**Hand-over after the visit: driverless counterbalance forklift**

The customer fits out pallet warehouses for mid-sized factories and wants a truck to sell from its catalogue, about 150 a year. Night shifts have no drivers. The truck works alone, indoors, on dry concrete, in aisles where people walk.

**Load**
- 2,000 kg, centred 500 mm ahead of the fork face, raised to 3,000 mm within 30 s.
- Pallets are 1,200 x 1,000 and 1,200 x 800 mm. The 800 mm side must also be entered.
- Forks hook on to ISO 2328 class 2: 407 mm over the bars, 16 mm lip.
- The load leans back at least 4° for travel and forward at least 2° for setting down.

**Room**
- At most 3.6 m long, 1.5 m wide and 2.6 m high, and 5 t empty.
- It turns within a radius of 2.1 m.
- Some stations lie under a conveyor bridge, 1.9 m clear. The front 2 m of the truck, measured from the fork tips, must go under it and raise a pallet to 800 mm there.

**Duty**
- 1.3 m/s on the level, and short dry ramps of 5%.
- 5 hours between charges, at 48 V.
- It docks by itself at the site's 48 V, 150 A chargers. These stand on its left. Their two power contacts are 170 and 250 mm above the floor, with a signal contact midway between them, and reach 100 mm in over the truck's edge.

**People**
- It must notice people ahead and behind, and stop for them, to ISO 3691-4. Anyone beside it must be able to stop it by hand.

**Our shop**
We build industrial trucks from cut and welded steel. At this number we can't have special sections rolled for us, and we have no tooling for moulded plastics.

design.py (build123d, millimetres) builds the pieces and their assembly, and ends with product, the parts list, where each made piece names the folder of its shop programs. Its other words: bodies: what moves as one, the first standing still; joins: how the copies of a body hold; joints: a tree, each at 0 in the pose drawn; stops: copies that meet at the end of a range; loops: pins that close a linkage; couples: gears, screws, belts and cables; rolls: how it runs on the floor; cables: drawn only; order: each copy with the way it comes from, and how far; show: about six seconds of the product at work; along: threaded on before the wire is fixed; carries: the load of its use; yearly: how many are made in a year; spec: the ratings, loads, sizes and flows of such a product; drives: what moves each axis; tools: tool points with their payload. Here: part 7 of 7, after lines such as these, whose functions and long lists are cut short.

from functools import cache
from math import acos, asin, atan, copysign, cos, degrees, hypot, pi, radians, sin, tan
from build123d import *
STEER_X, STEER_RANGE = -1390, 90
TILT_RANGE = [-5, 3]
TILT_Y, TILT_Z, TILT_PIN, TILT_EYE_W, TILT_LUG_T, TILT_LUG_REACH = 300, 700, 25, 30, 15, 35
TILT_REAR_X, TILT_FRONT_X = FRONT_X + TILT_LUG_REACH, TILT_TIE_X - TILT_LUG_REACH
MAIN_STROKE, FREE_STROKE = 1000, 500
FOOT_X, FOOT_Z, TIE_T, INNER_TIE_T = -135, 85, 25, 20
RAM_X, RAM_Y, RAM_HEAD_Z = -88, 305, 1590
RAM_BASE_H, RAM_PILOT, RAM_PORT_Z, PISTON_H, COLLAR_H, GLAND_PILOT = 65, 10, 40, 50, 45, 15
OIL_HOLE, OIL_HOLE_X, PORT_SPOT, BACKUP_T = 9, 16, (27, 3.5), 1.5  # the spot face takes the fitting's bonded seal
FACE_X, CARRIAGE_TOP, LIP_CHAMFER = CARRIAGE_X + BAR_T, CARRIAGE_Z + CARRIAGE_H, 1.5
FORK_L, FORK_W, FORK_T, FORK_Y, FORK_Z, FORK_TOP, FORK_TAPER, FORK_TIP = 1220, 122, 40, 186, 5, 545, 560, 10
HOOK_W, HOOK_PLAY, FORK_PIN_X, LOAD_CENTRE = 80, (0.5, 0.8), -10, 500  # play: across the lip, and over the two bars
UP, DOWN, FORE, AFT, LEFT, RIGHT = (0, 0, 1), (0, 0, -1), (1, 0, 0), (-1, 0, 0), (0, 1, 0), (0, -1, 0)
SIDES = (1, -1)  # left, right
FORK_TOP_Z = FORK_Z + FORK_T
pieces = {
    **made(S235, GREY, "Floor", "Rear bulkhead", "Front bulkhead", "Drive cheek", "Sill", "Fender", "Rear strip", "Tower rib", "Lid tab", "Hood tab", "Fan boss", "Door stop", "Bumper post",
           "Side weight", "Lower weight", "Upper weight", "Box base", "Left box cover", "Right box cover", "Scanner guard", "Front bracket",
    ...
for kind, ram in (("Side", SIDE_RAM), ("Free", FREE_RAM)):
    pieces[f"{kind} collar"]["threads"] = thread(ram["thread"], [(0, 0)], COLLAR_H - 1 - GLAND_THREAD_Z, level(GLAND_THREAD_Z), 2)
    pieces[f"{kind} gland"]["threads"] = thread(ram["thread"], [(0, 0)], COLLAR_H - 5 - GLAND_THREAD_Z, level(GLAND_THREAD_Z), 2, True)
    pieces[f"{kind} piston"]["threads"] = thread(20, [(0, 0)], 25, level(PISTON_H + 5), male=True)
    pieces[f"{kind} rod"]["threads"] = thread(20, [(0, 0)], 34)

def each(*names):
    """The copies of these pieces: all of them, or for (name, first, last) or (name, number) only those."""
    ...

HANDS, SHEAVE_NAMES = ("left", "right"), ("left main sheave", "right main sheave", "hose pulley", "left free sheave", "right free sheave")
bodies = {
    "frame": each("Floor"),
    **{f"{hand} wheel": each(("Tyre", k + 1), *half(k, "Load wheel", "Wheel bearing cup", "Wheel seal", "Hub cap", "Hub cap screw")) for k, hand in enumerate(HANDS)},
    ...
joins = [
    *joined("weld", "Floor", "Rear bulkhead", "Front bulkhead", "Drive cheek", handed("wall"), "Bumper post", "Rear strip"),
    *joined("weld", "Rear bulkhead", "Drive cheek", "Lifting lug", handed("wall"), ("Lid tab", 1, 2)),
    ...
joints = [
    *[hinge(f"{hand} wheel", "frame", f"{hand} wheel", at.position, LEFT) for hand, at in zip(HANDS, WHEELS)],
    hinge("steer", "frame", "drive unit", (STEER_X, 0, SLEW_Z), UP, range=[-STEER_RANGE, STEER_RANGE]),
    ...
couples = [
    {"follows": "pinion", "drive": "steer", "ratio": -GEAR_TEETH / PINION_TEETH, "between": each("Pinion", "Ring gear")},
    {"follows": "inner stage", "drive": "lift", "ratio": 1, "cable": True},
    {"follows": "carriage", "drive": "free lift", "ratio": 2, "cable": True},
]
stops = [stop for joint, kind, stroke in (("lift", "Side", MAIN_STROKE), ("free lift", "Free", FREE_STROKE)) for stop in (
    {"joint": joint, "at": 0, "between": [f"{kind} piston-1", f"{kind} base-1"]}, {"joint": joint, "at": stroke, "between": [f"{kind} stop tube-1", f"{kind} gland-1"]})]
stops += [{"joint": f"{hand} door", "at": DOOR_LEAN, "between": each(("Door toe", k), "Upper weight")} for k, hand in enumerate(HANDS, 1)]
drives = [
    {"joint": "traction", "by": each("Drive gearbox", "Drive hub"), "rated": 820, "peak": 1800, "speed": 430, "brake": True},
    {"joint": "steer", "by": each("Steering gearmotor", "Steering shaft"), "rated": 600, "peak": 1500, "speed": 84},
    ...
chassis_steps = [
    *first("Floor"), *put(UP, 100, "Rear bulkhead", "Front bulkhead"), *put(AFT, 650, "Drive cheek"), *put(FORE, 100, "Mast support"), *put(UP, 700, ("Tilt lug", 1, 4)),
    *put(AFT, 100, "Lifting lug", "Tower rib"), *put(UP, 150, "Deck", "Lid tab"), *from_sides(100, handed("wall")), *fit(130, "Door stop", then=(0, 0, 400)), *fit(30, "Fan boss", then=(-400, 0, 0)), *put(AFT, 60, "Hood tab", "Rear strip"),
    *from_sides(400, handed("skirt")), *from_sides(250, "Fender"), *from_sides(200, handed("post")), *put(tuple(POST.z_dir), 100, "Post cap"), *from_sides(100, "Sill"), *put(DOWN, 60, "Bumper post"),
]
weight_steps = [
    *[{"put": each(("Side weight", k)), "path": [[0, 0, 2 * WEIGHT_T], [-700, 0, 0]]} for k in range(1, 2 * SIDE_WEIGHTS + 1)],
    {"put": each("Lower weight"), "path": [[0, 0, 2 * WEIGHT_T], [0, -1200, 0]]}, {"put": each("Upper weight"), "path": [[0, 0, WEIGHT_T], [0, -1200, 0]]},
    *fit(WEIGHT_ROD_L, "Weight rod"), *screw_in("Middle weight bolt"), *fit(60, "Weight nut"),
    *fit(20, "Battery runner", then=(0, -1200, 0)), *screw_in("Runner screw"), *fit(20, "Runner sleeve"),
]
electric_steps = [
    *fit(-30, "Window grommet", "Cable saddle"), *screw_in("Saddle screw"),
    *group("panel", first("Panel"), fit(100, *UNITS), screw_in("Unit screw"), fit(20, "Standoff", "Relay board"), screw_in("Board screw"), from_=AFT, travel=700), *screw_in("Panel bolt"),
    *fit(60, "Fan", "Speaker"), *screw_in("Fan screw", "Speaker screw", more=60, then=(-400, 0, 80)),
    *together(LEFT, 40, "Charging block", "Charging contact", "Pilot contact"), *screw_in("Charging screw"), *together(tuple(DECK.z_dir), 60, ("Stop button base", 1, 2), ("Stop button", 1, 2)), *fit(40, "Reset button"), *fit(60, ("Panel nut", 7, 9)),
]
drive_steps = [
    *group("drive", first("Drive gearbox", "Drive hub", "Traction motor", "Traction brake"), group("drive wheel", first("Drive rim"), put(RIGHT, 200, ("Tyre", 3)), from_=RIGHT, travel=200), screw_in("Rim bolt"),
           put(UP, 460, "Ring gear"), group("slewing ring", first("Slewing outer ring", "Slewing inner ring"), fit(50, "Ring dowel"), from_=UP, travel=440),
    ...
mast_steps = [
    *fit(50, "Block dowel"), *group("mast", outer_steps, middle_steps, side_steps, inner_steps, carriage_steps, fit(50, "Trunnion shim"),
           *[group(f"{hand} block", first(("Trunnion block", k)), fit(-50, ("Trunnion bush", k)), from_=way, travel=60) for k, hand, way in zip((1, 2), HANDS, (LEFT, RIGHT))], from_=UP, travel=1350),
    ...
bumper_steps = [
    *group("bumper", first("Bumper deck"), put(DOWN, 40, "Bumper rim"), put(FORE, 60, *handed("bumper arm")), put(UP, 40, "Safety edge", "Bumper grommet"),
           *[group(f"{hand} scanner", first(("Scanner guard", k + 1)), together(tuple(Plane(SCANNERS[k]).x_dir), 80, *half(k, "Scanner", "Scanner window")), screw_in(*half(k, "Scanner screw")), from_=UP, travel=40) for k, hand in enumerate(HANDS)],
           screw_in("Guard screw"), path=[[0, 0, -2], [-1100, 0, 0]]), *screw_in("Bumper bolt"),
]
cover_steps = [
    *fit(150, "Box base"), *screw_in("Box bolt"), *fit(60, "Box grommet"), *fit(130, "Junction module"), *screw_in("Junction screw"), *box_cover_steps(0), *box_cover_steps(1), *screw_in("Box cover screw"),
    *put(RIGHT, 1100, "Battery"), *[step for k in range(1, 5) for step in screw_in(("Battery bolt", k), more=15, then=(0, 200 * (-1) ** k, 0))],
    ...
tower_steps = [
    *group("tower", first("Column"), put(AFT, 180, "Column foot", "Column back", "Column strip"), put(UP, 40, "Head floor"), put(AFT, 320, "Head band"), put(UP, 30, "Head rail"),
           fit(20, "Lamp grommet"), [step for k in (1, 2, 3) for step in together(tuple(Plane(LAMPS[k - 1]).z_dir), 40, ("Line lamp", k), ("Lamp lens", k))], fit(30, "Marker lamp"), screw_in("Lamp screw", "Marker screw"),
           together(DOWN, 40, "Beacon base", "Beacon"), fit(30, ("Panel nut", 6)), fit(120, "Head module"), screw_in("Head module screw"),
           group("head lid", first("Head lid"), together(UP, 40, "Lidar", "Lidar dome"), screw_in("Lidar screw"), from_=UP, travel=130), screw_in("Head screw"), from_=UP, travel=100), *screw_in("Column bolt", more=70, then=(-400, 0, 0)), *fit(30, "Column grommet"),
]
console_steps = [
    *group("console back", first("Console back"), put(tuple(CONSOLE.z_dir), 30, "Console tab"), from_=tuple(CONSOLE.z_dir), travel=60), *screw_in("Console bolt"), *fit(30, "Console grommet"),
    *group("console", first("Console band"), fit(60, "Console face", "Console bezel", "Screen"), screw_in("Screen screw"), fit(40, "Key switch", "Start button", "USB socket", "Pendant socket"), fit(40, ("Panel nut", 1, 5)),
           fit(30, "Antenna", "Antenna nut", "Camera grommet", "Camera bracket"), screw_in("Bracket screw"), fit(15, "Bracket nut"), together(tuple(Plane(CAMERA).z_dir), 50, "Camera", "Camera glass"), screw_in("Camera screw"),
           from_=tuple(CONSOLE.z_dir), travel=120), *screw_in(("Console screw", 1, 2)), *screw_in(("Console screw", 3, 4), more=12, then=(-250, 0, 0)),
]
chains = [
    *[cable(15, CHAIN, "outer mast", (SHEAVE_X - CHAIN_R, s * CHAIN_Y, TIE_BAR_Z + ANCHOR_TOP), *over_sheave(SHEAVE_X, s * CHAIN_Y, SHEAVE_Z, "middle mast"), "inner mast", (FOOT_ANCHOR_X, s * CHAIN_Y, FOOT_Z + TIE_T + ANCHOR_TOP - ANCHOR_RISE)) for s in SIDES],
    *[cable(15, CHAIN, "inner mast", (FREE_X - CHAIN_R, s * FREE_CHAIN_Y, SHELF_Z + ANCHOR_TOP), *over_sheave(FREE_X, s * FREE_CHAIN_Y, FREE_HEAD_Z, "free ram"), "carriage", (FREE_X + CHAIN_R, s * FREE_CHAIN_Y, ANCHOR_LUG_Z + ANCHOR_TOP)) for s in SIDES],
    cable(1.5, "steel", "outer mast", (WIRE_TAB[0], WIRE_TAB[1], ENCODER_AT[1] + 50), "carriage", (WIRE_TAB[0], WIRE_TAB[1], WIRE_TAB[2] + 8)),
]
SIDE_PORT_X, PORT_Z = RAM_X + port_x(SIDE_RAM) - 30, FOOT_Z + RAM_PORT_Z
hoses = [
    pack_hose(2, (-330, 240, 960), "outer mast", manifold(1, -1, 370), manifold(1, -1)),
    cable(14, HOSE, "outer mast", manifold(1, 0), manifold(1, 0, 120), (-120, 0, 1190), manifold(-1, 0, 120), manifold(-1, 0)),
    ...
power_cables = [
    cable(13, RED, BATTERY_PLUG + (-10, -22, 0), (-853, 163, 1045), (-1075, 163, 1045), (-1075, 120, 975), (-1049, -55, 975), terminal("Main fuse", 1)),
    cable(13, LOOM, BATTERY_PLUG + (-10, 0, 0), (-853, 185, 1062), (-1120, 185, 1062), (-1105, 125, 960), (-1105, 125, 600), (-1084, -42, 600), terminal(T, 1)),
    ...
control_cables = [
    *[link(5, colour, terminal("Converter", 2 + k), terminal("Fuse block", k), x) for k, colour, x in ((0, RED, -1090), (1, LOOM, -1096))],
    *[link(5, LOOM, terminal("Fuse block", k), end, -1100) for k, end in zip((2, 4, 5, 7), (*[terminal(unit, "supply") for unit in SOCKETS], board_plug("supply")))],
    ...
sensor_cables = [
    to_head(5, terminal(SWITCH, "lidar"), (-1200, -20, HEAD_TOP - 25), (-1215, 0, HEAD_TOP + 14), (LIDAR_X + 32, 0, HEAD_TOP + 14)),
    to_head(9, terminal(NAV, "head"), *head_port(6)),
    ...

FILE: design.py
product = {
    "name": "Autonomous counterbalance forklift",
    "yearly": 150,
    "pieces": pieces,
    "bodies": bodies,
    "joins": joins,
    "joints": joints,
    "stops": stops,
    "loops": [{"between": [f"{hand} tilt rod", "outer mast"], "at": [TILT_FRONT_X, s * TILT_Y, TILT_Z], "axis": LEFT} for hand, s in zip(HANDS, SIDES)],
    "couples": couples,
    "drives": drives,
    "rolls": {"along": FORE, "wheels": [["left wheel", "Tyre-1"], ["right wheel", "Tyre-2"], ["traction", "Tyre-3"]], "driven_by": "traction"},
    "tools": [{"on": "Fork-1", "at": [FACE_X + FORK_T + LOAD_CENTRE, 0, FORK_TOP_Z], "payload_kg": 2000}],
    "carries": [{"on": each("Fork"), "newtons": 19620}],
    "cables": chains + hoses + power_cables + control_cables + sensor_cables,
    "order": chassis_steps + weight_steps + electric_steps + drive_steps + mast_steps + bumper_steps + tower_steps + console_steps + cover_steps,
    "show": [
        {"move": {"traction": 170}, "seconds": 1.2},
        {"move": {"free lift": FREE_STROKE, "tilt": TILT_RANGE[0]}, "seconds": 1.3},
        {"move": {"lift": MAIN_STROKE, "tilt": 0}, "seconds": 1.6},
        {"move": {"lift": 0}, "seconds": 1.2},
        {"move": {"free lift": 0, "traction": 0}, "seconds": 1.2},
        {"move": {"steer": STEER_RANGE}, "seconds": 0.7},
    ],
    "spec": {
        "size": [3225, 1340, 2340], "grams": 4400000, "volts": 48, "run_hours": 5,
        "loads": [{"in": barrel, "bar": 180} for barrel in ("Side barrel-1", "Free barrel-1")],
        # From a cylinder's fitting to the room under its piston
        "flows": [{"of": "oil", "bar": 180, "in": [SIDE_PORT_X + 2, RAM_Y, PORT_Z], "out": [RAM_X + OIL_HOLE_X, RAM_Y, FOOT_Z + RAM_BASE_H + RAM_PILOT - 3], "bore": 8}],
    },
}
